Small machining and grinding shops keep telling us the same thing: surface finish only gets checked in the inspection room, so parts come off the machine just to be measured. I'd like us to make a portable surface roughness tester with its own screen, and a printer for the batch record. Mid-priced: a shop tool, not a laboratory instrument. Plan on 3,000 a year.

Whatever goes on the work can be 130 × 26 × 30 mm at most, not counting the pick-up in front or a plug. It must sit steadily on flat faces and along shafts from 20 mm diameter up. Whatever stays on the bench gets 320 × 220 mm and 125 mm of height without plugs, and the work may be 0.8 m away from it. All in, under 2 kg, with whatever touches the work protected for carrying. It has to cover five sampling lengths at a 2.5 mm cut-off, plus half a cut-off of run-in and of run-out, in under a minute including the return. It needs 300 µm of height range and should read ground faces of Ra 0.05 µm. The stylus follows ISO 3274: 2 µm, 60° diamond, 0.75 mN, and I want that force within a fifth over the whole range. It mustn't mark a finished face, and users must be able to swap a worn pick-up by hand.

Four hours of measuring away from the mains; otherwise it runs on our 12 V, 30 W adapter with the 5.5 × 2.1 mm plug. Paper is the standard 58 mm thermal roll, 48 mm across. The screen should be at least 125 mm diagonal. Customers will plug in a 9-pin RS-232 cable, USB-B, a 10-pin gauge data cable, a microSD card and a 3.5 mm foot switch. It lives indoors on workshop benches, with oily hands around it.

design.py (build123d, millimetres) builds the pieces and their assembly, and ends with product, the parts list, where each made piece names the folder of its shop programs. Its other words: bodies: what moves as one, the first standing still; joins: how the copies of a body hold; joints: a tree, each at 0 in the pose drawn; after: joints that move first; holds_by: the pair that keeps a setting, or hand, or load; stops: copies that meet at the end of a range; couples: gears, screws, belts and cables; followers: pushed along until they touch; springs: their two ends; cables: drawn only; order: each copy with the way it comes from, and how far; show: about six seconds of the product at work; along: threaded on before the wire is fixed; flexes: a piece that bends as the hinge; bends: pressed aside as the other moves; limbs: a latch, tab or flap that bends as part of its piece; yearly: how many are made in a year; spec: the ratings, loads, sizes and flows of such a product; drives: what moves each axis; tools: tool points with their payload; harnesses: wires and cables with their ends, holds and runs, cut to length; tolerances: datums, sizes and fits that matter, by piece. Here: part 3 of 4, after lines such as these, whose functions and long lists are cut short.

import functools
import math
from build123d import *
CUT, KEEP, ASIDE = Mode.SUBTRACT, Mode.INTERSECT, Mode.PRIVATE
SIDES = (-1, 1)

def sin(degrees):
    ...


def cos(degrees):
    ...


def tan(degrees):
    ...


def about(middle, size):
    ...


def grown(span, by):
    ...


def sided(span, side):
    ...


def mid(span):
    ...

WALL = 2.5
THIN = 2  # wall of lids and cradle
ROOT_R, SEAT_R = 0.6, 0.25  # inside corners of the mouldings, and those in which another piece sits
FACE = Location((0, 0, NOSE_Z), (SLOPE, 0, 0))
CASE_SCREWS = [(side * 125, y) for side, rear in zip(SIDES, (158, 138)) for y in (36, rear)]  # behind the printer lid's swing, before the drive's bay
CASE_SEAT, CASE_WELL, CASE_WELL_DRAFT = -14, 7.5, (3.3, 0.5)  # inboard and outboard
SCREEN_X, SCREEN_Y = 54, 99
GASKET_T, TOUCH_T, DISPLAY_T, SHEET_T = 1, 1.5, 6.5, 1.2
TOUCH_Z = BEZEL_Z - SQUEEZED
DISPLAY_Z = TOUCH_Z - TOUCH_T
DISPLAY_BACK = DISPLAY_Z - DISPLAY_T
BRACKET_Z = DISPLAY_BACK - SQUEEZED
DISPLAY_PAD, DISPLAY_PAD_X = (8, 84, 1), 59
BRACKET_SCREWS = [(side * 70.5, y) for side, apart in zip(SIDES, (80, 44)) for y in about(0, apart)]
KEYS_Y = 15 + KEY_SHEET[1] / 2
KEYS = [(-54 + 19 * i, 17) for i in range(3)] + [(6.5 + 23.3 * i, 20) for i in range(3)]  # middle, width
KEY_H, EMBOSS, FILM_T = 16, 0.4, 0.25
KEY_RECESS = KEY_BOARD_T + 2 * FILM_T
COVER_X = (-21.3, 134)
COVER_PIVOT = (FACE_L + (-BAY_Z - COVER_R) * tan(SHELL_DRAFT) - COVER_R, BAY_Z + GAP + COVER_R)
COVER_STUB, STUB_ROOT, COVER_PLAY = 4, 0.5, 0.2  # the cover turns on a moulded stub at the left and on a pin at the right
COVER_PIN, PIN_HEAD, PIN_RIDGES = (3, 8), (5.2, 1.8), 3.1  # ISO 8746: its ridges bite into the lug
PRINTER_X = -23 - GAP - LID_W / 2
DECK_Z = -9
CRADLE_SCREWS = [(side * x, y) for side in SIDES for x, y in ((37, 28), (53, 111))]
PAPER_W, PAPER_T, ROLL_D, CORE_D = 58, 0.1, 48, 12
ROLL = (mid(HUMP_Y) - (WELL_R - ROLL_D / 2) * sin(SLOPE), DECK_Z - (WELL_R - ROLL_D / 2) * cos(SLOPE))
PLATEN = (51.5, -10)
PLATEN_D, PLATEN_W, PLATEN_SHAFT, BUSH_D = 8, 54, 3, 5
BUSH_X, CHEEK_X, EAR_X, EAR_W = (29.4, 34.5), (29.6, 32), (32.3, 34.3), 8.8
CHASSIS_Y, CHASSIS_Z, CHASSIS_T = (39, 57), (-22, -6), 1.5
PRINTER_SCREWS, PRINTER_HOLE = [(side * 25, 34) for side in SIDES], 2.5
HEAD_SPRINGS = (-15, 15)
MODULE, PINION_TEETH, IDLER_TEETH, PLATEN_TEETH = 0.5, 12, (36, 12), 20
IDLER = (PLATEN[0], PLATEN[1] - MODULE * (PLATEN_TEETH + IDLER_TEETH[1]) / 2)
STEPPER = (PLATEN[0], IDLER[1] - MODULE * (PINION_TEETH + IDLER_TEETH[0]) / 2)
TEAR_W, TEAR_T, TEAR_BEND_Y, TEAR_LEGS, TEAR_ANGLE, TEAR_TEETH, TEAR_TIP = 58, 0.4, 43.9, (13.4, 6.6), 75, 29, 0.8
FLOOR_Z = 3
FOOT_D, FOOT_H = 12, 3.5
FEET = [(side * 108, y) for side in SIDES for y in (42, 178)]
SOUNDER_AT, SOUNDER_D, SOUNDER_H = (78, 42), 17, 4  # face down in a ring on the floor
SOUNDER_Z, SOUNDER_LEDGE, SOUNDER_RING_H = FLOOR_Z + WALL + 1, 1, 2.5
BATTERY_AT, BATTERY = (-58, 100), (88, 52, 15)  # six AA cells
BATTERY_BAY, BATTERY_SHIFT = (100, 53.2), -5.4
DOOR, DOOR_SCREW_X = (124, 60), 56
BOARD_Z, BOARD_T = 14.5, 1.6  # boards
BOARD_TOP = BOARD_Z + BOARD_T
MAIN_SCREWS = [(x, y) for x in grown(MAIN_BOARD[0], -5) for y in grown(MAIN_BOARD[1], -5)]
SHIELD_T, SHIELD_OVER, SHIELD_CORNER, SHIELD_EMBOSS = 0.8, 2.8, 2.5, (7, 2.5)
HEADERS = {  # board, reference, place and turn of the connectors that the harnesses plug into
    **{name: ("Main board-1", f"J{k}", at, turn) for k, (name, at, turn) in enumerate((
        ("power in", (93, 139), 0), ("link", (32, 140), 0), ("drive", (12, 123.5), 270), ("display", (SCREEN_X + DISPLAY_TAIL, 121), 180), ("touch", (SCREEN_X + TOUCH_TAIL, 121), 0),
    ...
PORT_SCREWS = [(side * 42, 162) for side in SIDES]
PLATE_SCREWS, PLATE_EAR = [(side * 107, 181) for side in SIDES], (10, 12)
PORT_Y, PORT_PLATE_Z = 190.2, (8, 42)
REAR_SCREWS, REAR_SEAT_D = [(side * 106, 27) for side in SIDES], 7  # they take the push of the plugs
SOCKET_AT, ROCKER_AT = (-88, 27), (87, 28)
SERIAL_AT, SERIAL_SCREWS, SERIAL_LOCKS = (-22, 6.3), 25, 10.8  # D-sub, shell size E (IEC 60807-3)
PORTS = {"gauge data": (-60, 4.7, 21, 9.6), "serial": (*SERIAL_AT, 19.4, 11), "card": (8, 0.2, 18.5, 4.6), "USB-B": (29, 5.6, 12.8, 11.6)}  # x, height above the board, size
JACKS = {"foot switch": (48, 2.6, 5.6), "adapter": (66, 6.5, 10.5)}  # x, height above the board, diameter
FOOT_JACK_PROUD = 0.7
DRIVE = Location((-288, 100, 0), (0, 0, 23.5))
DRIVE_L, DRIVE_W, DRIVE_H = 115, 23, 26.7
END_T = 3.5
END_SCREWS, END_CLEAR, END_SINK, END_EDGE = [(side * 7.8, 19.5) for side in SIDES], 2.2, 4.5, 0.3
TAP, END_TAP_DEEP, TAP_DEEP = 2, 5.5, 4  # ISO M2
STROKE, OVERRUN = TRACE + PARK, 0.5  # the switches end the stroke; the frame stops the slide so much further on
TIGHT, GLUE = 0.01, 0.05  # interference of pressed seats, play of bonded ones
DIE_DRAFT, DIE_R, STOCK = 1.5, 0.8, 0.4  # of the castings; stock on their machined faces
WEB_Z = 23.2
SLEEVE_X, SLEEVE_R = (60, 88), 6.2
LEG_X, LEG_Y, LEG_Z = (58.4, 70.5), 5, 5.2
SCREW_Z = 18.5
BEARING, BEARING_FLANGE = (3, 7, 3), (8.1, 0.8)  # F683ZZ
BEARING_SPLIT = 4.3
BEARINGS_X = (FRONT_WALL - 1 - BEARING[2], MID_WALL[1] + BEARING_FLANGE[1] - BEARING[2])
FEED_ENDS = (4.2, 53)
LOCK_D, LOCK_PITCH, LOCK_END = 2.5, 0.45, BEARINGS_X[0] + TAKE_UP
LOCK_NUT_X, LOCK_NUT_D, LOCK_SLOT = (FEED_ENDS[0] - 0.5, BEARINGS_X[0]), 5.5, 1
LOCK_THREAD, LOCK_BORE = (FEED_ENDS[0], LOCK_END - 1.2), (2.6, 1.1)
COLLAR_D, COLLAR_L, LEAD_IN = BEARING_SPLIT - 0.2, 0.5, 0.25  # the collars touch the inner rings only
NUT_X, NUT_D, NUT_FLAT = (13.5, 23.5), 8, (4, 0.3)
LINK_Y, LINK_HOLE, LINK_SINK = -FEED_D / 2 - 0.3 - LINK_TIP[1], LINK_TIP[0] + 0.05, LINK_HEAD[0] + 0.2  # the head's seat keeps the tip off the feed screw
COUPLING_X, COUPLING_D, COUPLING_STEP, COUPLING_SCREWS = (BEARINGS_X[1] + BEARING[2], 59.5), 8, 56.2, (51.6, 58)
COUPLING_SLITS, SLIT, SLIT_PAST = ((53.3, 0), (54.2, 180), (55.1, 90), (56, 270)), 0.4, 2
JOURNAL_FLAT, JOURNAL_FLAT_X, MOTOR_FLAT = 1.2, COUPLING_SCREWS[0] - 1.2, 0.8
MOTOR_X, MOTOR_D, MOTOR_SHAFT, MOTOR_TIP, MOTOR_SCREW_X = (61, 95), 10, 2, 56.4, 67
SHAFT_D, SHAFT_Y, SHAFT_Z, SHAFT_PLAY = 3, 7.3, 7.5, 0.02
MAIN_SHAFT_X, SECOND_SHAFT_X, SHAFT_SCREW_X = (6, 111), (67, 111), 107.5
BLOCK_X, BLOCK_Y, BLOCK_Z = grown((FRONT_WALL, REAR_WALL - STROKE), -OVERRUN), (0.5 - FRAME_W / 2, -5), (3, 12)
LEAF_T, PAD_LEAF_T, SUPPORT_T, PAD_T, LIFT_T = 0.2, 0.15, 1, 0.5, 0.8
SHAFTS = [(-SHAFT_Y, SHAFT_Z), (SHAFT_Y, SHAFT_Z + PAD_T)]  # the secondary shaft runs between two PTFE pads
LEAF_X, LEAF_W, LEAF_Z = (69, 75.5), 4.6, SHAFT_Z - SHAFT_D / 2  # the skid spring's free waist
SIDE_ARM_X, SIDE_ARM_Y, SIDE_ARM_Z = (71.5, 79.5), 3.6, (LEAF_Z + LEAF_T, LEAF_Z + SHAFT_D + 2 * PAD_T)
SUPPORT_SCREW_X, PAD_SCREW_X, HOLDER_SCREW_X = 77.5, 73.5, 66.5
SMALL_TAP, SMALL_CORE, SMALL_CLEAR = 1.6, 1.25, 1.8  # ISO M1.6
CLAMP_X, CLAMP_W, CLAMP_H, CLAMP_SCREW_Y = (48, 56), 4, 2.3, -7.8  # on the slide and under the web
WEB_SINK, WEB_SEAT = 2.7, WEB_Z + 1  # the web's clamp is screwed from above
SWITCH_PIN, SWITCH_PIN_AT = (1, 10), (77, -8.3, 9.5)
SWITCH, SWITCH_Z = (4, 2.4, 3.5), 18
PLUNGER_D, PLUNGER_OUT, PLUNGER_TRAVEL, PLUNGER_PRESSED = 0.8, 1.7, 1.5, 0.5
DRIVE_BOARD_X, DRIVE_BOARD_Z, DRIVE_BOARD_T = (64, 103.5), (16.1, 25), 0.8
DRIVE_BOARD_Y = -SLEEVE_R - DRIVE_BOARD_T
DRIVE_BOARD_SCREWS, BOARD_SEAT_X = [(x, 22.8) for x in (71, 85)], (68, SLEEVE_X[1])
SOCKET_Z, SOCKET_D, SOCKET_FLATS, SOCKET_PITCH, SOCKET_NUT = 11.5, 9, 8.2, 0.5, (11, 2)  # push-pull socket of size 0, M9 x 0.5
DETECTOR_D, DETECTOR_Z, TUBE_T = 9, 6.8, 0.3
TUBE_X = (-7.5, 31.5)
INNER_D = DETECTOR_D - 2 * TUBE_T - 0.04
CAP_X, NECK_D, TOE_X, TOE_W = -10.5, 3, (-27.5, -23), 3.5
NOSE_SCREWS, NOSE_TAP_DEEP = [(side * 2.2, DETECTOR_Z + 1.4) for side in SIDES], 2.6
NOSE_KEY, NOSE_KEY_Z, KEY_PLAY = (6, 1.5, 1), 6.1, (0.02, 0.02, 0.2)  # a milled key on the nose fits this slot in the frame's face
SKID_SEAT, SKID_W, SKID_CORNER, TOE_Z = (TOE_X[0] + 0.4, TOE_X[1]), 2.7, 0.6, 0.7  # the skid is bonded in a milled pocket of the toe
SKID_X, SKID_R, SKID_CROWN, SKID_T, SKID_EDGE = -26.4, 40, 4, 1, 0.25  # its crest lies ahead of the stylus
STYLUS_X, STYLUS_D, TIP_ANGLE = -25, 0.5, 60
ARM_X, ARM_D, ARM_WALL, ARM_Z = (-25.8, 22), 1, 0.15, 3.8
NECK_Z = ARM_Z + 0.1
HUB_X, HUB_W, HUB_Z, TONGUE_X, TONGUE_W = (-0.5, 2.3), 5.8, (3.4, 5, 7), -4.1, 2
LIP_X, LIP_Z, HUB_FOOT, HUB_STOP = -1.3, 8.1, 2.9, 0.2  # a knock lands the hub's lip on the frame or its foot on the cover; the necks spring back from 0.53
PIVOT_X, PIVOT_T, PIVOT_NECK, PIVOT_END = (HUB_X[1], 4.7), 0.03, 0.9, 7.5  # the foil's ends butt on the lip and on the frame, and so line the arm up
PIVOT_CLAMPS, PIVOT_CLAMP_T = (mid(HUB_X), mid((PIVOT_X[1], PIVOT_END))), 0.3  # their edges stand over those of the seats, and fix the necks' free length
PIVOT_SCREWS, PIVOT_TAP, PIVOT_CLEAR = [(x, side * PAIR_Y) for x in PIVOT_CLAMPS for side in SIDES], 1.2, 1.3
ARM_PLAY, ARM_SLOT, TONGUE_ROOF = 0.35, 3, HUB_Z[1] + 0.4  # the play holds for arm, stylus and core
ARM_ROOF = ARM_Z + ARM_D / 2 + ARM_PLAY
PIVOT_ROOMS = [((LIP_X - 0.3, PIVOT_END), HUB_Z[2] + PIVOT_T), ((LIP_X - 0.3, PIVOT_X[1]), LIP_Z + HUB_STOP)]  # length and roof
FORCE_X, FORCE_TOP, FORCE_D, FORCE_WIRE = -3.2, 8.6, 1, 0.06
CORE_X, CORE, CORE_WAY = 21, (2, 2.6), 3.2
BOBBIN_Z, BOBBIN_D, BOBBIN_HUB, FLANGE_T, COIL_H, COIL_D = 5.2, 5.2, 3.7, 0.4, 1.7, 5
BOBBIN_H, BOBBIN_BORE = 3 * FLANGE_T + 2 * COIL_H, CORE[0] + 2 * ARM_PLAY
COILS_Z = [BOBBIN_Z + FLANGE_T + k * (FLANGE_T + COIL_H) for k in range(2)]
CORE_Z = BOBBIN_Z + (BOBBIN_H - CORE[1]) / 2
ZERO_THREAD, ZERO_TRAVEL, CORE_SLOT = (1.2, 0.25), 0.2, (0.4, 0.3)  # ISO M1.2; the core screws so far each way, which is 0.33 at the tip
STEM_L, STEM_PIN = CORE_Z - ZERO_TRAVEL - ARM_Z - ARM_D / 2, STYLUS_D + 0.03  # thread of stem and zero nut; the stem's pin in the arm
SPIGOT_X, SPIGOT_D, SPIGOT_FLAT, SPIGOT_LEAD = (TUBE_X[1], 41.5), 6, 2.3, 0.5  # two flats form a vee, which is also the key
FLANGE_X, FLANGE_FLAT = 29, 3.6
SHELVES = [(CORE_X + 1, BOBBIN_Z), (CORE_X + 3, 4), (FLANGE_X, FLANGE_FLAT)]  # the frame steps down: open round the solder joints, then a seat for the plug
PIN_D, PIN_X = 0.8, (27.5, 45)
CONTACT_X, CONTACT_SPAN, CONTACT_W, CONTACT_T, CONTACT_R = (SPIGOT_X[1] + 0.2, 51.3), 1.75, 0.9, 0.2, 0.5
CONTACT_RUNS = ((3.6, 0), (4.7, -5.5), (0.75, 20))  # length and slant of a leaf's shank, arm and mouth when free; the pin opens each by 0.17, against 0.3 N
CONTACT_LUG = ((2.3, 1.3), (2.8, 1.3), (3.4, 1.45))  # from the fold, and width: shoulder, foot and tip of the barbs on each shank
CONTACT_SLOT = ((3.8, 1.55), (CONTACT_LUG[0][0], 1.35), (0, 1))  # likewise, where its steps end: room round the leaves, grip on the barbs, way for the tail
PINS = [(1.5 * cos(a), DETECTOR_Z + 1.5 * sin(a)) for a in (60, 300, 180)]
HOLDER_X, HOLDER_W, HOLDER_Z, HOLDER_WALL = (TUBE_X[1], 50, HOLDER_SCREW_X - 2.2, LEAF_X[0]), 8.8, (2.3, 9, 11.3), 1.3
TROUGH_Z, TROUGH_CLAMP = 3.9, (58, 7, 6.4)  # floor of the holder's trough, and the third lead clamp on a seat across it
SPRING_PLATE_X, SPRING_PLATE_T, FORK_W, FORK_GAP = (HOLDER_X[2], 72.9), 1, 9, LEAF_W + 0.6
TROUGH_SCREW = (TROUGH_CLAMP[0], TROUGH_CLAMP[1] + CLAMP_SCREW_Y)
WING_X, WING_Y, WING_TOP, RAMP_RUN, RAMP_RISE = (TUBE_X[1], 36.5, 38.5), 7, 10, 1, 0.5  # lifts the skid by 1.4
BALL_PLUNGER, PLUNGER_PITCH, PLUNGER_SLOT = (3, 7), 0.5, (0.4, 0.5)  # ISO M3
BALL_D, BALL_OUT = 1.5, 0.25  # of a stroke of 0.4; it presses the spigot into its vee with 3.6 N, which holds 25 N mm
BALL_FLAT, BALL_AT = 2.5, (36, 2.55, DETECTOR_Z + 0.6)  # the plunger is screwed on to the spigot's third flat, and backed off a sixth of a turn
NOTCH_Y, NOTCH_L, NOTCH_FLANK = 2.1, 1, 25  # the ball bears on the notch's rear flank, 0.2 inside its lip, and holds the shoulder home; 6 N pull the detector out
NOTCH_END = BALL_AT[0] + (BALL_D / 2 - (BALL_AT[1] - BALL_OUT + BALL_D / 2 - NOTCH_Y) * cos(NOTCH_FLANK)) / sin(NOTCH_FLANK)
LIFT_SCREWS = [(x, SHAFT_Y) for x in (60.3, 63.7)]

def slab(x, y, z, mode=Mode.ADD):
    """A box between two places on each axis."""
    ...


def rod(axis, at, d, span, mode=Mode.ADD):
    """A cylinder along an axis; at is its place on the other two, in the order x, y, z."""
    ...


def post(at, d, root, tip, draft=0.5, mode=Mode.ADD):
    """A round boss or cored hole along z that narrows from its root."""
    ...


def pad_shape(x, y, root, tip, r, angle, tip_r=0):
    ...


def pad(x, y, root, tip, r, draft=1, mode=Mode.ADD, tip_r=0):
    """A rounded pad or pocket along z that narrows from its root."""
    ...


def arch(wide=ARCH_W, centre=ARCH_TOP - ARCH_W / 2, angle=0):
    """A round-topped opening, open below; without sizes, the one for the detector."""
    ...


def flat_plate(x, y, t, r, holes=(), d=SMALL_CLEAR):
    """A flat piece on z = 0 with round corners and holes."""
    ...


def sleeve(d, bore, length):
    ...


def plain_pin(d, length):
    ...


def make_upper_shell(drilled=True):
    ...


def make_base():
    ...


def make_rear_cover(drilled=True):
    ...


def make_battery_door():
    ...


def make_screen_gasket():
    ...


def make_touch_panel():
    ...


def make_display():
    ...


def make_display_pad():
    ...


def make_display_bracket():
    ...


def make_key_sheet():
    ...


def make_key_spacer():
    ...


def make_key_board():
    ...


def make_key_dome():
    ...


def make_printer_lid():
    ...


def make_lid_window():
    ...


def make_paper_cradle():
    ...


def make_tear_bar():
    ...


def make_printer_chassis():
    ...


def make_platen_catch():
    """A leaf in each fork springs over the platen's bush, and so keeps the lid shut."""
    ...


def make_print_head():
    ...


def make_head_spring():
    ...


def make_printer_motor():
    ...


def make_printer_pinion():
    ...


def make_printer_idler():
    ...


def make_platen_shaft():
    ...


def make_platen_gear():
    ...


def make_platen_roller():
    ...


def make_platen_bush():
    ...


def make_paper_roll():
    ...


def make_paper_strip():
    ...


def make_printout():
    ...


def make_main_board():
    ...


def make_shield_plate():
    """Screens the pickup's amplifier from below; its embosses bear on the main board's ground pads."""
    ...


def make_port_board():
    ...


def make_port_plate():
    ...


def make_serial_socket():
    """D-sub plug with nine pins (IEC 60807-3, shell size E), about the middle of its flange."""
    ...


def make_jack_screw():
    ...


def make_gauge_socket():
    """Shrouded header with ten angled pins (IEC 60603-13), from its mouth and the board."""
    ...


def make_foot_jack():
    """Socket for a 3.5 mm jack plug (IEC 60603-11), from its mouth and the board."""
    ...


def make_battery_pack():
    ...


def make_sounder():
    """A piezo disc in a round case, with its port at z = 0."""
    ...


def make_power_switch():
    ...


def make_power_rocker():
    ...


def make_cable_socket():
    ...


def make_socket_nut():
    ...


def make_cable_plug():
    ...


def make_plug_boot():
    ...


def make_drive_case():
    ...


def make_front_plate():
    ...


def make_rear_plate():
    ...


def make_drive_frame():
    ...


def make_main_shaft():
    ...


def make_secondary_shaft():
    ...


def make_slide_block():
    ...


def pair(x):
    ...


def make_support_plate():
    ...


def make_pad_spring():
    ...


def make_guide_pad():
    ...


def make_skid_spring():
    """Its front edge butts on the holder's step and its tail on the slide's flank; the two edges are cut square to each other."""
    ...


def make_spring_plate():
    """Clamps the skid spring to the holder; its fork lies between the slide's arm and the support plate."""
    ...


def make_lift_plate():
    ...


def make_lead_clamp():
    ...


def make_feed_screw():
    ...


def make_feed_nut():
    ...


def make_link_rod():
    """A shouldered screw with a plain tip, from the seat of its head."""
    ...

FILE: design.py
def make_bearing_nut():
    front, rear = LOCK_NUT_X
    with BuildPart() as nut:
        rod("x", (0, 0), LOCK_NUT_D, (front, rear - COLLAR_L))
        rod("x", (0, 0), COLLAR_D, LOCK_NUT_X)
        rod("x", (0, 0), LOCK_D, LOCK_NUT_X, CUT)
        rod("x", (0, 0), LOCK_BORE[0], (rear - LOCK_BORE[1], rear), CUT)  # clears the thread's run-out
        slab((front, FEED_ENDS[0]), about(0, LOCK_SLOT), about(0, BEARING[1]), CUT)
    return nut.part


def make_coupling():
    with BuildPart() as coupling:
        rod("x", (0, 0), COUPLING_D, (COUPLING_X[0] + COLLAR_L, COUPLING_X[1]))
        chamfer(coupling.edges().filter_by(GeomType.CIRCLE), LEAD_IN)
        rod("x", (0, 0), COLLAR_D, COUPLING_X)
        rod("x", (0, 0), BEARING[0], (COUPLING_X[0], COUPLING_STEP), CUT)
        rod("x", (0, 0), MOTOR_SHAFT, COUPLING_X, CUT)
        for x, turn in COUPLING_SLITS:
            with Locations(Rot(turn, 0, 0)):
                slab(about(x, SLIT), about(0, COUPLING_D), (-SLIT_PAST, COUPLING_D), CUT)
        for x in COUPLING_SCREWS:
            rod("y", (x, 0), SMALL_TAP, (-COUPLING_D, 0), CUT)
    return coupling.part


def make_gear_motor():
    with BuildPart() as motor:
        rod("x", (0, 0), MOTOR_D - 0.02, (MOTOR_X[0] + 1.5, MOTOR_X[0] + 15.5))  # gearhead
        rod("x", (0, 0), MOTOR_D - 0.3, MOTOR_X)
        rod("x", (0, 0), 4, (MOTOR_X[0] - 1, MOTOR_X[0]))
        rod("x", (0, 0), MOTOR_SHAFT + 0.04, (MOTOR_X[0] - 1, MOTOR_X[0] + 4), CUT)
    return motor.part


def make_gear_motor_shaft():
    with BuildPart() as shaft:
        rod("x", (0, 0), MOTOR_SHAFT, (MOTOR_TIP, MOTOR_X[0] + 3.9))
        slab((MOTOR_TIP, COUPLING_X[1]), (-MOTOR_SHAFT, -MOTOR_FLAT), about(0, MOTOR_SHAFT), CUT)
    return shaft.part


def make_bearing_inner_ring():
    return sleeve(BEARING_SPLIT, BEARING[0], BEARING[2])


def make_bearing_outer_ring():
    with BuildPart() as ring:
        rod("z", (0, 0), BEARING[1], (0, BEARING[2]))
        rod("z", (0, 0), BEARING_FLANGE[0], (0, BEARING_FLANGE[1]))
        rod("z", (0, 0), BEARING_SPLIT + 0.06, (0, BEARING[2]), CUT)
    return ring.part


def make_drive_board():
    return flat_plate(DRIVE_BOARD_X, DRIVE_BOARD_Z, DRIVE_BOARD_T, 0.5, DRIVE_BOARD_SCREWS)


def make_limit_switch():
    with BuildPart() as switch:
        slab((-SWITCH[0], 0), about(0, SWITCH[1]), about(0, SWITCH[2]))
        slab((-2 - PLUNGER_TRAVEL, 0), about(0, PLUNGER_D + 0.06), about(0, PLUNGER_D + 0.06), CUT)
        slab((-2 - PLUNGER_TRAVEL, -1.5), about(0, PLUNGER_D + 0.06), about(0, 2 * PLUNGER_D + 0.06), CUT)
    return switch.part


def make_limit_plunger():
    with BuildPart() as plunger:
        slab((-2, PLUNGER_OUT), about(0, PLUNGER_D), about(0, PLUNGER_D))
        slab((-2, -1.5), about(0, PLUNGER_D), about(0, 2 * PLUNGER_D))
    return plunger.part


def spigot_section(play=0, grow=0):
    """The spigot's round with a flat for the ball plunger and the vee's two flats opposite it; the vee has no play."""
    with BuildSketch() as section:
        with Locations((0, DETECTOR_Z)):
            Circle(SPIGOT_D / 2 + play + grow)
            with Locations((BALL_FLAT + play + grow, 0)):
                Rectangle(SPIGOT_D, SPIGOT_D, align=(Align.MIN, Align.CENTER), mode=CUT)
            with PolarLocations(SPIGOT_FLAT + grow, 2, 120, 240):
                Rectangle(SPIGOT_D, SPIGOT_D, align=(Align.MIN, Align.CENTER), mode=CUT)
    return section.sketch


def spigot(rows, play=0):
    """The spigot or its socket along z, with half a degree of draft; each row is a place and how much it is grown there."""
    with BuildPart() as body:
        loft([Pos(0, 0, x) * spigot_section(play, grow - (x - SPIGOT_X[0]) * tan(0.5)) for x, grow in rows], ruled=True)
    return body.part


def holder_socket():
    """The hollow that takes the detector's spigot, with a lead-in, and the stepped slots of the three contacts behind it."""
    with BuildPart() as socket:
        add(spigot([(HOLDER_X[0], SPIGOT_LEAD), (HOLDER_X[0] + SPIGOT_LEAD, 0), (CONTACT_X[0], 0)], 0.1))
        for y, z in PINS:
            for back, wide in CONTACT_SLOT:
                slab(about(y, wide), about(z, CONTACT_SPAN + 0.05), (HOLDER_X[0], min(CONTACT_X[1] - back, HOLDER_X[1])))
    return Plane.YZ * socket.part


def make_detector_holder(drilled=True):
    front, trough, tail, end = HOLDER_X
    low, side, top = HOLDER_Z
    wide, ramp, neck = about(0, HOLDER_W), LEG_Z - RAMP_RISE, CONTACT_X[0] + HOLDER_WALL
    with BuildPart() as holder:
        with BuildSketch(Plane.XZ) as outline:
            Polygon((front, low), (end, low), (end, LEAF_Z), (tail, LEAF_Z), (tail, LEAF_Z + LEAF_T + SPRING_PLATE_T), (tail - 4, side),
                    (trough + 1, side), (trough, top - 1), (neck + 0.5, top - 1), (neck, top), (front, top), align=None)
            fillet([v for v in outline.vertices() if front < v.X < tail - 1], ROOT_R)  # the step for the skid spring stays sharp
        extrude(amount=HOLDER_W, both=True)
        add(Part() + [pad_shape((front - 2, end), wide, LEAF_Z, tip, 0.5, 1) for tip in (low, top)], mode=KEEP)
        pad((trough - 0.2, tail - HOLDER_WALL), grown(wide, -HOLDER_WALL), top, TROUGH_Z, 1, mode=CUT, tip_r=SEAT_R)
        pad(about(TROUGH_CLAMP[0], CLAMP_W), grown(wide, -HOLDER_WALL / 2), TROUGH_Z, TROUGH_CLAMP[2], 0.2)
        with BuildSketch(Plane.XZ.offset(-WING_Y)):  # wing with the lifting ramp; it carries the ball plunger
            Polygon((front, ramp), (WING_X[1], ramp), (WING_X[2], ramp + (WING_X[2] - WING_X[1]) * RAMP_RISE / RAMP_RUN), (WING_X[2] - 0.05, WING_TOP), (front, WING_TOP), align=None)
        extrude(amount=WING_Y - HOLDER_W / 2 + 0.5)
        add(holder_socket(), mode=CUT)
        if drilled:
            rod("y", BALL_AT[::2], BALL_PLUNGER[0], (0, WING_Y), CUT)
            for at in (*pair(HOLDER_SCREW_X), TROUGH_SCREW):
                rod("z", at, SMALL_TAP, (low, top), CUT)
    return holder.part


def make_ball_plunger():
    with BuildPart() as plunger:
        add(plain_pin(*BALL_PLUNGER))
        rod("z", (0, 0), BALL_D - 0.1, (0, 0.1), CUT)  # the rolled mouth keeps the ball
        rod("z", (0, 0), BALL_D + 0.04, (0.1, 2 * BALL_D), CUT)
        slab(about(0, BALL_PLUNGER[0]), about(0, PLUNGER_SLOT[0]), about(BALL_PLUNGER[1], 2 * PLUNGER_SLOT[1]), CUT)
    return plunger.part


def make_plunger_ball():
    with BuildPart() as ball:
        Sphere(BALL_D / 2)
    return ball.part


def make_socket_contact():
    """A strip folded to two leaves, which close on the pin and flare to take it. It is pressed in up to its shoulders, and its barbs keep it there; the lead is soldered to the fold."""
    leaf = [(-CONTACT_T / 2, (CONTACT_SPAN - CONTACT_T) / 2)]
    for run, slant in CONTACT_RUNS:
        leaf.append((leaf[-1][0] - run * cos(slant), leaf[-1][1] + run * sin(slant)))
    with BuildPart() as contact:
        with BuildSketch():
            with BuildLine():
                FilletPolyline(*reversed(leaf), *[(x, -y) for x, y in leaf], radius=CONTACT_R)
            trace(line_width=CONTACT_T)
        extrude(amount=CONTACT_W, both=True)
        with BuildSketch(Plane.XZ):
            Rectangle(2 * (CONTACT_X[1] - CONTACT_X[0]), CONTACT_W)
            Polygon(*[(-back, side * wide / 2) for side in SIDES for back, wide in CONTACT_LUG[::side]], align=None)
        extrude(amount=CONTACT_SPAN, both=True, mode=KEEP)
    return contact.part


# ---- Detector


def nose_key(wide, high, deep):
    """The round-ended key, or its slot, that sets the nose's height, side and roll on the frame."""
    with BuildPart() as key:
        with BuildSketch(Plane.YZ.offset(TUBE_X[0])):
            with Locations((0, NOSE_KEY_Z)):
                SlotOverall(wide, high)
        extrude(amount=deep)
    return key.part


def make_detector_frame():
    top, across = DETECTOR_Z + DETECTOR_D / 2, about(0, DETECTOR_D)
    with BuildPart() as frame:
        rod("x", (0, DETECTOR_Z), INNER_D, TUBE_X)
        chamfer(frame.edges().filter_by(GeomType.CIRCLE), LEAD_IN)
        for x, roof in (((TUBE_X[0], CORE_X), ARM_ROOF), ((TONGUE_X, HUB_X[0]), TONGUE_ROOF)):
            slab(x, about(0, ARM_SLOT), (0, roof), CUT)
        rod("z", (TONGUE_X, 0), ARM_SLOT, (0, TONGUE_ROOF), CUT)
        add(nose_key(*NOSE_KEY), mode=CUT)
        for x, roof in PIVOT_ROOMS:  # seat of the pivot spring, and room for the hub
            slab(x, across, (0, roof), CUT)
        rod("z", (CORE_X, 0), CORE_WAY, (0, top), CUT)
        rod("z", (CORE_X, 0), BOBBIN_D + GLUE, (BOBBIN_Z, top), CUT)
        for x, z in SHELVES:
            slab((x, TUBE_X[1]), across, (z, top), CUT)
        rod("z", (FORCE_X, 0), 0.8 * TAP, (0, top), CUT)
        rod("z", (FORCE_X, 0), TAP, (FORCE_TOP - 1, top), CUT)
        for at in PIVOT_SCREWS[2:]:
            rod("z", at, PIVOT_TAP, (0, top), CUT)
        for at in NOSE_SCREWS:
            rod("x", at, SMALL_TAP, (TUBE_X[0], TUBE_X[0] + NOSE_TAP_DEEP), CUT)
            rod("x", at, SMALL_CORE, (TUBE_X[0], TUBE_X[0] + NOSE_TAP_DEEP + 1), CUT)
    return frame.part


def make_detector_cover():
    return sleeve(DETECTOR_D, DETECTOR_D - 2 * TUBE_T, TUBE_X[1] - TUBE_X[0])


def nose_holes():
    """The nose's two counterbored screw holes."""
    with BuildPart() as holes:
        for at in NOSE_SCREWS:
            post(at, SMALL_CLEAR + 0.1, CAP_X - 1, TUBE_X[0] + STOCK)
            post(at, 2.7, CAP_X - 1, CAP_X + 1)
    return Plane.YZ * holes.part


def nose_moulding():
    """The nose as sintered, with stock on its back and a pad for the key."""
    wide, high, deep = NOSE_KEY
    with BuildPart() as nose:
        rod("x", (0, DETECTOR_Z), DETECTOR_D, (CAP_X, TUBE_X[0] + STOCK))
        slab((TUBE_X[0], TUBE_X[0] + deep - KEY_PLAY[2]), about(0, wide + STOCK), about(NOSE_KEY_Z, high + STOCK))
        rod("x", (0, NECK_Z), NECK_D, (TOE_X[1], CAP_X))
        slab((TOE_X[1], CAP_X), about(0, NECK_D), (ARM_Z - ARM_D, NECK_Z))
        rod("x", (0, NECK_Z), TOE_W, TOE_X)
        slab(TOE_X, about(0, TOE_W), (TOE_Z, NECK_Z))
        extrude(Plane.YZ.offset(ARM_X[0] - 0.7) * arch(ARM_D + 2 * ARM_PLAY, ARM_Z, 1), amount=-ARM_X[0], mode=CUT)  # channel for the arm
        add(nose_holes(), mode=CUT)
    return nose.part


def make_detector_nose():
    with BuildPart() as nose:
        add(nose_moulding())
        split(bisect_by=Plane.YZ.offset(TUBE_X[0]), keep=Keep.BOTTOM)
        add(nose_key(*[size - play for size, play in zip(NOSE_KEY, KEY_PLAY)]))
        pad((SKID_SEAT[0] - GLUE / 2, CAP_X), about(0, SKID_W + GLUE), 0, SKID_T, SKID_CORNER, 0, CUT)
    return nose.part


def make_skid():
    with BuildPart() as skid:
        with Locations((SKID_X, 0, SKID_R)):
            Torus(SKID_R - SKID_CROWN, SKID_CROWN, rotation=(90, 0, 0))
        pad(SKID_SEAT, about(0, SKID_W), -1, SKID_T, SKID_CORNER, 0, KEEP)
        rod("z", (STYLUS_X, 0), STYLUS_D + 2 * ARM_PLAY, (-1, SKID_T), CUT)
        fillet(skid.faces().sort_by(Axis.Z)[0].edges(), SKID_EDGE)
    return skid.part


def make_stylus():
    r, top = STYLUS_D / 2, ARM_Z + ARM_D / 2 - 0.1
    with BuildPart() as stylus:
        with BuildSketch(Plane.XZ):
            Polygon((0, 0), (r, r / tan(TIP_ANGLE / 2)), (r, top), (0, top), align=None)
        revolve(axis=Axis.Z)
    return stylus.part


def make_stylus_arm():
    with BuildPart() as arm:
        rod("x", (0, 0), ARM_D, ARM_X)
        rod("x", (0, 0), ARM_D - 2 * ARM_WALL, ARM_X, CUT)
        for x in (STYLUS_X, CORE_X):
            rod("z", (x, 0), STYLUS_D + GLUE, about(0, 2 * ARM_D), CUT)
    return arm.part


def make_arm_hub():
    along = (TONGUE_X, HUB_X[1])
    with BuildPart() as hub:
        slab(along, about(0, TONGUE_W), HUB_Z[:2])
        slab((mid(HUB_X), HUB_X[1]), about(0, TONGUE_W), (HUB_FOOT, HUB_Z[0]))
        pad((LIP_X, HUB_X[1]), about(0, HUB_W), HUB_Z[1], LIP_Z, 0.2, 0)
        slab(HUB_X, about(0, HUB_W), (HUB_Z[2], LIP_Z), CUT)  # seat of the pivot spring
        rod("x", (0, ARM_Z), ARM_D + GLUE, along, CUT)  # saddle for the arm
        slab(along, about(0, ARM_D + GLUE), (0, ARM_Z), CUT)
        for at in PIVOT_SCREWS[:2]:
            rod("z", at, PIVOT_TAP, HUB_Z[1:], CUT)
    return hub.part


def make_pivot_spring():
    with BuildPart() as spring:
        add(flat_plate((HUB_X[0], PIVOT_END), about(0, HUB_W), PIVOT_T, 0.5, PIVOT_SCREWS, PIVOT_CLEAR))
        pad(PIVOT_X, about(0, HUB_W - 2 * PIVOT_NECK), 0, PIVOT_T, 0.3, 0, CUT)  # the window leaves two necks that bend
    return spring.part


def make_pivot_clamp():
    """Covers one end of the pivot spring; it butts on the same shoulder, so that the screws can't drag it round."""
    return flat_plate(about(0, HUB_X[1] - HUB_X[0]), about(0, HUB_W), PIVOT_CLAMP_T, 0.2, pair(0), PIVOT_CLEAR)


def make_force_spring():
    return sleeve(FORCE_D, FORCE_D - 2 * FORCE_WIRE, FORCE_TOP - HUB_Z[1])


def make_core_stem():
    with BuildPart() as stem:
        rod("z", (0, 0), STEM_PIN, (-ARM_D, 0))
        rod("z", (0, 0), ZERO_THREAD[0], (0, STEM_L))
        chamfer(stem.edges().group_by(Axis.Z)[-1], ZERO_THREAD[1] / 2)
    return stem.part


def make_zero_nut():
    """Carries the core up and down the stem to set the pickup's zero, and balances the arm."""
    return sleeve(CORE[0], ZERO_THREAD[0], STEM_L)


def make_ferrite_core():
    with BuildPart() as core:
        rod("z", (0, 0), CORE[0], (0, CORE[1]))
        slab(about(0, 2 * CORE[0]), about(0, CORE_SLOT[0]), about(CORE[1], 2 * CORE_SLOT[1]), CUT)  # for a ceramic trimming tool
    return core.part

def make_coil_bobbin():
    with BuildPart() as bobbin:
        rod("z", (0, 0), BOBBIN_HUB, (0, BOBBIN_H))
        for k in range(3):
            rod("z", (0, 0), BOBBIN_D, about(FLANGE_T / 2 + k * (FLANGE_T + COIL_H), FLANGE_T))
        rod("z", (0, 0), BOBBIN_BORE, (0, BOBBIN_H), CUT)
    return bobbin.part


def make_pickup_coil():
    return sleeve(COIL_D, BOBBIN_HUB, COIL_H)


def ball_notch():
    """The detent notch across the spigot."""
    with BuildPart() as notch:
        with BuildSketch(Plane.XY.offset(DETECTOR_Z)):
            with Locations((NOTCH_END - NOTCH_L / 2, NOTCH_Y)):
                Trapezoid(NOTCH_L + 2 / tan(NOTCH_FLANK), 1, NOTCH_FLANK, rotation=180, align=(Align.CENTER, Align.MAX))
        extrude(amount=SPIGOT_D / 2, both=True)
    return notch.part


def make_detector_plug():
    front, rear = SPIGOT_X
    with BuildPart() as plug:
        rod("x", (0, DETECTOR_Z), INNER_D, (FLANGE_X, front))
        slab((FLANGE_X, front), about(0, DETECTOR_D), (0, FLANGE_FLAT), CUT)  # lies on the frame, and so sets the skid upright
        add(Plane.YZ * spigot([(front, 0), (rear - SPIGOT_LEAD, 0), (rear, -SPIGOT_LEAD)]))
        add(ball_notch(), mode=CUT)
        for at in PINS:
            rod("x", at, PIN_D + GLUE, (FLANGE_X, rear), CUT)
            with Locations(Plane.YZ.location):  # well for the adhesive
                post(at, PIN_D + 0.5, FLANGE_X, mid(SPIGOT_X), 1, CUT)
    return plug.part


def make_plug_pin():
    return plain_pin(PIN_D, PIN_X[1] - PIN_X[0])


# ---- Standard parts


def make_pan_screw(d, length, head, high, pointed=False):
    tip = (0.1 * d, 0.8 * d) if pointed else (0.38 * d, 0.12 * d)
    with BuildPart() as screw:
        with BuildSketch(Plane.XZ):
            Polygon((0, -length), (tip[0], -length), (d / 2, tip[1] - length), (d / 2, 0), (head / 2, 0), (head / 2, high / 2), (0.32 * head, high), (0, high), align=None)
        revolve(axis=Axis.Z)
        with PolarLocations(0, 2, angular_range=180):  # cross recess
            slab(about(0, head / 2), about(0, d / 5), (high / 2, high), CUT)
    return screw.part


def make_slotted_screw(d, length, head, high):
    with BuildPart() as screw:
        rod("z", (0, 0), head, (0, high))
        fillet(screw.edges().group_by(Axis.Z)[-1], high / 3)
        slab(about(0, head), about(0, d / 4), (high / 2, high), CUT)
        rod("z", (0, 0), d, (-length, 0))
        chamfer(screw.edges().group_by(Axis.Z)[0], d / 8)
    return screw.part


def make_socket_screw(d, length, head=0):
    """A set screw, or with a head a countersunk screw."""
    with BuildPart() as screw:
        rod("z", (0, 0), d, (-length, 0))
        chamfer(screw.edges().group_by(Axis.Z)[0], 0.12 * d)
        if head:
            post((0, 0), head, 0, (d - head) / 2, 45)
        with BuildSketch():
            RegularPolygon(0.37 * d if head else 0.26 * d, 6)
        extrude(amount=-0.8, mode=CUT)
    return screw.part


def make_grooved_pin(d, length):
    (head, high), grooved = PIN_HEAD, (d / 3 - length, 0)
    with BuildPart() as pin:
        rod("z", (0, 0), d, (-length, 0))
        chamfer(pin.edges().group_by(Axis.Z)[0], d / 10)
        with PolarLocations(PIN_RIDGES / 2 - d / 4, 3):  # ridges
            rod("z", (0, 0), d / 2, grooved)
        with PolarLocations(PIN_RIDGES / 2, 3):  # grooves
            rod("z", (0, 0), d / 10, grooved, CUT)
        with BuildSketch(Plane.XZ):
            with BuildLine():
                TangentArc((0, high), (head / 2, 0), tangent=(1, 0))
                Polyline((head / 2, 0), (0, 0), (0, high))
            make_face()
        revolve(axis=Axis.Z)
    return pin.part


def make_nut(d, flats, high):
    with BuildPart() as nut:
        with BuildSketch():
            RegularPolygon(flats / 2, 6, major_radius=False)
            Circle(d / 2, mode=CUT)
        extrude(amount=high)
    return nut.part


def make_insert():
    return sleeve(4, 3, -4)


def make_foot():
    with BuildPart() as foot:
        post((0, 0), FOOT_D, 0, -FOOT_H, 15)
    return foot.part


# ---- Places

PRINTER = FACE * Pos(PRINTER_X, 0, 0)
SCREEN = FACE * Pos(SCREEN_X, SCREEN_Y, 0)
KEYPAD = FACE * Pos(SCREEN_X, KEYS_Y, 0)
RIGHT, LEFT, BACK, FRONT, DOWN = Rot(0, 90, 0), Rot(0, -90, 0), Rot(-90, 0, 0), Rot(90, 0, 0), Rot(180, 0, 0)  # where a piece's z points
DRIVE_SOCKET = DRIVE * Pos(DRIVE_L, 0, SOCKET_Z) * RIGHT * Rot(0, 0, 90)
CONSOLE_SOCKET = Pos(SOCKET_AT[0], PORT_Y, SOCKET_AT[1]) * BACK
SOCKETS = (DRIVE_SOCKET, CONSOLE_SOCKET)
SERIAL = Pos(SERIAL_AT[0], PORT_Y - SHEET_T, BOARD_TOP + SERIAL_AT[1])
ROCKER = Pos(ROCKER_AT[0], PORT_Y, ROCKER_AT[1]) * BACK
SOUNDER = Pos(*SOUNDER_AT, SOUNDER_Z)
PACK = Pos(*BATTERY_AT, FLOOR_Z + THIN) * Pos(BATTERY_SHIFT, 0, 0)
CLAMPS = (DRIVE * Pos(CLAMP_X[0], 0, BLOCK_Z[1]), DRIVE * Pos(CLAMP_X[1], 0, WEB_Z) * Rot(0, 180, 0), DRIVE * Pos(*TROUGH_CLAMP))
BEARINGS = (DRIVE * Pos(BEARINGS_X[0], 0, SCREW_Z) * RIGHT, DRIVE * Pos(BEARINGS_X[1] + BEARING[2], 0, SCREW_Z) * LEFT)  # flanges outward
SWITCHES_X = grown((SWITCH_PIN_AT[0], SWITCH_PIN_AT[0] + STROKE), SWITCH_PIN[0] / 2 + PLUNGER_OUT - PLUNGER_PRESSED)
SWITCHES = [DRIVE * Pos(x, DRIVE_BOARD_Y - SWITCH[1] / 2, SWITCH_Z) * Rot(0, 0, turn) for x, turn in zip(SWITCHES_X, (0, 180))]

if __name__ == "__main__":
    case_screw, short_screw, cradle_screw = (make_pan_screw(2.9, length, 5.5, 2.4, True) for length in (13, 9.5, 8))
    printer_screw, holder_screw = make_pan_screw(2.2, 6.5, 4.2, 1.8, True), make_pan_screw(1.6, 5, 3.2, 1.3)
    door_screw, small_screw, plate_screw = make_pan_screw(3, 6, 5.6, 2.4), make_pan_screw(1.6, 3, 3.2, 1.3), make_pan_screw(1.6, 4, 3.2, 1.3)
    nose_screw, pivot_screw, end_screw = make_slotted_screw(1.6, 4, 2.5, 0.9), make_slotted_screw(1.2, 2.5, 1.8, 0.7), make_socket_screw(2, 8, 4.48)
    set_screw, coupling_screw, force_screw = make_socket_screw(2, 3), make_socket_screw(1.6, 2), make_socket_screw(2, 2)
    dome, foot, insert, head_spring, bush = make_key_dome(), make_foot(), make_insert(), make_head_spring(), make_platen_bush()
    display_pad, jack_screw = make_display_pad(), make_jack_screw()
    socket, socket_nut, plug, boot = make_cable_socket(), make_socket_nut(), make_cable_plug(), make_plug_boot()
    inner_ring, outer_ring, switch, plunger = make_bearing_inner_ring(), make_bearing_outer_ring(), make_limit_switch(), make_limit_plunger()
    contact, plug_pin, coil, lead_clamp = make_socket_contact(), make_plug_pin(), make_pickup_coil(), make_lead_clamp()
    guide_pad, pivot_clamp = make_guide_pad(), make_pivot_clamp()

    assembly = Compound(children=[
        make_base(),  # Base-1
        FACE * make_upper_shell(),  # Upper shell-1
        *[FACE * Pos(*at, CASE_SEAT - WALL) * DOWN * case_screw for at in CASE_SCREWS],  # Case screw
        *[Pos(*at, FOOT_H) * foot for at in FEET],  # Foot
        FACE * make_rear_cover(),  # Rear cover-1
        FACE * Pos(COVER_X[1] + COVER_PLAY, *COVER_PIVOT) * RIGHT * make_grooved_pin(*COVER_PIN),  # Cover pin-1
        SCREEN * Pos(0, 0, TOUCH_Z) * make_screen_gasket(),  # Screen gasket-1
        SCREEN * Pos(0, 0, DISPLAY_Z) * make_touch_panel(),  # Touch panel-1
        SCREEN * Pos(0, 0, DISPLAY_BACK) * make_display(),  # Display-1
        *[SCREEN * Pos(side * DISPLAY_PAD_X, 0, BRACKET_Z) * display_pad for side in SIDES],  # Display pad
        SCREEN * Pos(0, 0, BRACKET_Z) * DOWN * make_display_bracket(),  # Display bracket-1
        *[SCREEN * Pos(*at, BRACKET_Z - SHEET_T) * DOWN * short_screw for at in BRACKET_SCREWS],  # Bracket screw
        KEYPAD * Pos(0, 0, -KEY_RECESS) * make_key_board(),  # Key board-1
        KEYPAD * Pos(0, 0, -2 * FILM_T) * make_key_spacer(),  # Key spacer-1
        *[KEYPAD * Pos(x, 0, -2 * FILM_T) * dome for x, _ in KEYS],  # Key dome
        KEYPAD * Pos(0, 0, -FILM_T) * make_key_sheet(),  # Key sheet-1
        PRINTER * make_paper_cradle(),  # Paper cradle-1
        *[PRINTER * Pos(*at, DECK_Z - THIN) * DOWN * cradle_screw for at in CRADLE_SCREWS],  # Cradle screw
        PRINTER * make_printer_lid(),  # Printer lid-1
        PRINTER * make_lid_window(),  # Lid window-1
        PRINTER * make_printer_chassis(),  # Printer chassis-1
        PRINTER * make_platen_catch(),  # Platen catch-1
        PRINTER * make_print_head(),  # Print head-1
        *[PRINTER * Pos(x, CHASSIS_Y[0] + CHASSIS_T, PLATEN[1] - 1) * BACK * head_spring for x in HEAD_SPRINGS],  # Head spring
        PRINTER * Pos(0, *STEPPER) * make_printer_motor(),  # Printer motor-1
        PRINTER * Pos(0, *STEPPER) * make_printer_pinion(),  # Printer pinion-1
        PRINTER * Pos(0, *IDLER) * Rot(180 / IDLER_TEETH[1], 0, 0) * make_printer_idler(),  # Printer idler-1
        PRINTER * Pos(0, *PLATEN) * make_platen_shaft(),  # Platen shaft-1
        PRINTER * Pos(0, *PLATEN) * make_platen_gear(),  # Platen gear-1
        PRINTER * Pos(-PLATEN_W / 2, *PLATEN) * RIGHT * make_platen_roller(),  # Platen roller-1
        *[PRINTER * Pos(sided(BUSH_X, side)[0], *PLATEN) * RIGHT * bush for side in SIDES],  # Platen bush
        PRINTER * Pos(0, 0, DECK_Z + CHASSIS_T) * make_tear_bar(),  # Tear bar-1
        *[PRINTER * Pos(*at, DECK_Z + CHASSIS_T + TEAR_T) * printer_screw for at in PRINTER_SCREWS],  # Printer screw
        PRINTER * Pos(-PAPER_W / 2, *ROLL) * RIGHT * make_paper_roll(),  # Paper roll-1
        PRINTER * make_paper_strip(),  # Paper strip-1
        PRINTER * make_printout(),  # Printout-1
        Pos(0, 0, BOARD_Z - SHIELD_T - SHIELD_EMBOSS[1]) * make_shield_plate(),  # Shield plate-1
        Pos(0, 0, BOARD_Z) * make_main_board(),  # Main board-1
        Pos(0, 0, BOARD_Z) * make_port_board(),  # Port board-1
        Pos(PORTS["gauge data"][0], PORT_Y, BOARD_TOP) * make_gauge_socket(),  # Gauge socket-1
        Pos(JACKS["foot switch"][0], PORT_Y + FOOT_JACK_PROUD, BOARD_TOP) * make_foot_jack(),  # Foot jack-1
        SERIAL * make_serial_socket(),  # Serial socket-1
        *[SERIAL * Pos(x, SHEET_T, 0) * BACK * jack_screw for x in about(0, SERIAL_SCREWS)],  # Jack screw
        make_port_plate(),  # Port plate-1
        *[Pos(*at, BOARD_TOP) * short_screw for at in MAIN_SCREWS + PORT_SCREWS + PLATE_SCREWS],  # Board screw
        *[Pos(x, PORT_Y + WALL, z) * BACK * cradle_screw for x, z in REAR_SCREWS],  # Port screw
        SOUNDER * make_sounder(),  # Sounder-1
        ROCKER * make_power_switch(),  # Power switch-1
        ROCKER * make_power_rocker(),  # Power rocker-1
        PACK * make_battery_pack(),  # Battery pack-1
        Pos(*BATTERY_AT, FLOOR_Z) * make_battery_door(),  # Battery door-1
        *[Pos(*BATTERY_AT, FLOOR_Z + THIN) * Pos(side * DOOR_SCREW_X, 0, 0) * DOWN * insert for side in SIDES],  # Door insert
        *[Pos(*BATTERY_AT, FLOOR_Z) * Pos(side * DOOR_SCREW_X, 0, 0) * DOWN * door_screw for side in SIDES],  # Door screw
        *[place * socket for place in SOCKETS],  # Cable socket
        *[place * Pos(0, 0, -t) * DOWN * socket_nut for place, t in zip(SOCKETS, (END_T, SHEET_T))],  # Socket nut
        *[place * plug for place in SOCKETS],  # Cable plug
        *[place * boot for place in SOCKETS],  # Plug boot
        DRIVE * make_drive_frame(),  # Drive frame-1
        DRIVE * make_drive_case(),  # Drive case-1
        DRIVE * make_front_plate(),  # Front plate-1
        DRIVE * Pos(DRIVE_L, 0, 0) * Rot(0, 0, 180) * make_rear_plate(),  # Rear plate-1
        *[DRIVE * Pos(x, *at) * way * end_screw for x, way in ((0, LEFT), (DRIVE_L, RIGHT)) for at in END_SCREWS],  # End screw
        DRIVE * Pos(MAIN_SHAFT_X[0], *SHAFTS[0]) * RIGHT * make_main_shaft(),  # Main shaft-1
        DRIVE * Pos(SECOND_SHAFT_X[0], *SHAFTS[1]) * RIGHT * make_secondary_shaft(),  # Secondary shaft-1
        *[DRIVE * Pos(SHAFT_SCREW_X, y, z - (SHAFT_D - SHAFT_PLAY) / 2 - 3) * DOWN * set_screw for y, z in SHAFTS],  # Set screw
        DRIVE * Pos(MOTOR_SCREW_X, MOTOR_D / 2 + 3, SCREW_Z) * BACK * set_screw,  # Set screw-3
        DRIVE * make_slide_block(),  # Slide block-1
        DRIVE * Pos(0, 0, LEAF_Z) * make_skid_spring(),  # Skid spring-1
        DRIVE * Pos(0, 0, LEAF_Z - SUPPORT_T) * make_support_plate(),  # Support plate-1
        *[DRIVE * Pos(*at, LEAF_Z - SUPPORT_T) * DOWN * plate_screw for at in pair(SUPPORT_SCREW_X)],  # Support screw
        DRIVE * Pos(0, 0, SIDE_ARM_Z[1]) * make_pad_spring(),  # Pad spring-1
        *[DRIVE * Pos(0, 0, z) * guide_pad for z in (SIDE_ARM_Z[1] - PAD_T, LEAF_Z)],  # Guide pad
        *[DRIVE * Pos(*at, SIDE_ARM_Z[1] + PAD_LEAF_T) * small_screw for at in pair(PAD_SCREW_X)],  # Pad screw
        *[place * lead_clamp for place in CLAMPS],  # Lead clamp
        CLAMPS[0] * Pos(0, CLAMP_SCREW_Y, CLAMP_H) * plate_screw,  # Clamp screw-1
        DRIVE * Pos(CLAMP_X[1], CLAMP_SCREW_Y, WEB_SEAT) * make_slotted_screw(1.6, 5, 2.5, 0.9),  # Web screw-1
        CLAMPS[1] * Pos(0, CLAMP_SCREW_Y, CLAMP_H) * make_nut(1.6, 3.2, 1.3),  # Web nut-1
        CLAMPS[2] * Pos(0, CLAMP_SCREW_Y, CLAMP_H) * make_pan_screw(1.6, 6, 3.2, 1.3),  # Trough screw-1
        DRIVE * Pos(*SWITCH_PIN_AT) * plain_pin(*SWITCH_PIN),  # Switch pin-1
        DRIVE * Pos(mid(NUT_X), LINK_Y, SCREW_Z) * BACK * make_link_rod(),  # Link rod-1
        DRIVE * Pos(0, 0, SCREW_Z) * make_feed_nut(),  # Feed nut-1
        DRIVE * Pos(0, 0, SCREW_Z) * make_feed_screw(),  # Feed screw-1
        *[place * inner_ring for place in BEARINGS],  # Bearing inner ring
        *[place * outer_ring for place in BEARINGS],  # Bearing outer ring
        DRIVE * Pos(0, 0, SCREW_Z) * make_bearing_nut(),  # Bearing nut-1
        DRIVE * Pos(0, 0, SCREW_Z) * make_coupling(),  # Coupling-1
        *[DRIVE * Pos(x, -flat - 2, SCREW_Z) * FRONT * coupling_screw for x, flat in zip(COUPLING_SCREWS, (JOURNAL_FLAT, MOTOR_FLAT))],  # Coupling screw
        DRIVE * Pos(0, 0, SCREW_Z) * make_gear_motor(),  # Gear motor-1
        DRIVE * Pos(0, 0, SCREW_Z) * make_gear_motor_shaft(),  # Gear motor shaft-1
        DRIVE * Pos(0, 0, LEG_Z - LIFT_T) * make_lift_plate(),  # Lift plate-1
        *[DRIVE * Pos(*at, LEG_Z - LIFT_T) * DOWN * plate_screw for at in LIFT_SCREWS],  # Lift screw
        DRIVE * Pos(0, -SLEEVE_R, 0) * FRONT * make_drive_board(),  # Drive board-1
        *[DRIVE * Pos(x, DRIVE_BOARD_Y, z) * FRONT * small_screw for x, z in DRIVE_BOARD_SCREWS],  # Drive board screw
        *[place * switch for place in SWITCHES],  # Limit switch
        *[place * Pos(-pressed, 0, 0) * plunger for place, pressed in zip(SWITCHES, (PLUNGER_PRESSED, 0))],  # Limit plunger
        DRIVE * make_detector_holder(),  # Detector holder-1
        DRIVE * Pos(*BALL_AT) * BACK * make_ball_plunger(),  # Ball plunger-1
        DRIVE * Pos(*BALL_AT) * Pos(0, BALL_D / 2 - BALL_OUT, 0) * make_plunger_ball(),  # Plunger ball-1
        DRIVE * Pos(0, 0, LEAF_Z + LEAF_T) * make_spring_plate(),  # Spring plate-1
        *[DRIVE * Pos(*at, LEAF_Z + LEAF_T + SPRING_PLATE_T) * holder_screw for at in pair(HOLDER_SCREW_X)],  # Holder screw
        *[DRIVE * Pos(CONTACT_X[1], *at) * FRONT * contact for at in PINS],  # Socket contact
        DRIVE * make_detector_frame(),  # Detector frame-1
        DRIVE * Pos(TUBE_X[0], 0, DETECTOR_Z) * RIGHT * make_detector_cover(),  # Detector cover-1
        DRIVE * make_detector_nose(),  # Detector nose-1
        *[DRIVE * Pos(CAP_X + 1, *at) * LEFT * nose_screw for at in NOSE_SCREWS],  # Nose screw
        DRIVE * make_skid(),  # Skid-1
        DRIVE * make_detector_plug(),  # Detector plug-1
        *[DRIVE * Pos(PIN_X[0], *at) * RIGHT * plug_pin for at in PINS],  # Plug pin
        DRIVE * Pos(CORE_X, 0, BOBBIN_Z) * make_coil_bobbin(),  # Coil bobbin-1
        *[DRIVE * Pos(CORE_X, 0, z) * coil for z in COILS_Z],  # Pickup coil
        DRIVE * Pos(0, 0, ARM_Z) * make_stylus_arm(),  # Stylus arm-1
        DRIVE * Pos(STYLUS_X, 0, 0) * make_stylus(),  # Stylus-1
        DRIVE * make_arm_hub(),  # Arm hub-1
        DRIVE * Pos(CORE_X, 0, ARM_Z + ARM_D / 2) * make_core_stem(),  # Core stem-1
        DRIVE * Pos(CORE_X, 0, CORE_Z - STEM_L) * make_zero_nut(),  # Zero nut-1
        DRIVE * Pos(CORE_X, 0, CORE_Z) * make_ferrite_core(),  # Ferrite core-1
        DRIVE * Pos(0, 0, HUB_Z[2]) * make_pivot_spring(),  # Pivot spring-1
        *[DRIVE * Pos(x, 0, HUB_Z[2] + z) * pivot_clamp for x, z in zip(PIVOT_CLAMPS, (PIVOT_T, -PIVOT_CLAMP_T))],  # Pivot clamp
        *[DRIVE * Pos(*at, HUB_Z[2] + PIVOT_T + PIVOT_CLAMP_T) * pivot_screw for at in PIVOT_SCREWS[:2]],  # Pivot screw
        *[DRIVE * Pos(*at, HUB_Z[2] - PIVOT_CLAMP_T) * DOWN * pivot_screw for at in PIVOT_SCREWS[2:]],  # Pivot screw
        DRIVE * Pos(FORCE_X, 0, HUB_Z[1]) * make_force_spring(),  # Force spring-1
        DRIVE * Pos(FORCE_X, 0, FORCE_TOP + 2) * force_screw,  # Force screw-1
    ])


# ---- Product


def point(frame, *at):
    return [round(v, 4) for v in (frame * Pos(*at)).position]


def way(frame, *along):
    return [round(v, 6) for v in (frame * Pos(*along)).position - frame.position]


def copies(name, last, first=1):
    return [f"{name}-{k}" for k in range(first, last + 1)]


def put(names, frame=None, along=None, travel=30):
    step = {"put": [names] if isinstance(names, str) else names}
    return step | {"from": way(frame, *along), "travel": travel} if along else step


def bought(name, material, finish, grams, **more):
    return {"bought": name, "material": material, "finish": finish, "grams": grams, **more}


def thread(male, d, pitch, start, end):
    return {"male": male, "d": d, "pitch": pitch, "from": list(start), "to": list(end)}


def end(on, by, frame, at, out, row=None, **more):
    return {"on": on, "by": by, "at": point(frame, *at), "out": way(frame, *out), **({"row": way(frame, *row)} if row else {}), **more}


def header(name, **more):
    board, ref, *_ = HEADERS[name]
    return {"board": board, "ref": ref, **more}


def flat_cable(name, nets, pitch, amps, start, finish, length, *points, folded=False):
    """Amps names the ways that carry a supply."""
    return {"name": name, "after": "Board screw-1", "ends": {"unit": start, "board": finish}, "runs": [{"via": ["unit", length, *points, "board"], "dressed": folded}],
            "cables": [{"kind": f"FFC {len(nets)}-way {pitch} pitch", "from": "unit", "to": "board",
                        "cores": [[net, str(k), str(k), "white", amps.get(net, 0.01)] for k, net in enumerate(nets, 1)]}]}


def lead(name, after, size, cores, start, finish, *via, cover=None, **holds):
    """Single wires from pin to pin between two ends."""
    run = {"via": ["unit", *via, "board"], **({"cover": cover} if cover else {})}
    return {"name": name, "after": after, "ends": {"unit": start, "board": finish}, "holds": holds, "runs": [run],
            "wires": [[net, f"unit.{k}", f"board.{k}", f"{size} {colour}", amps] for k, (net, colour, amps) in enumerate(cores, 1)]}
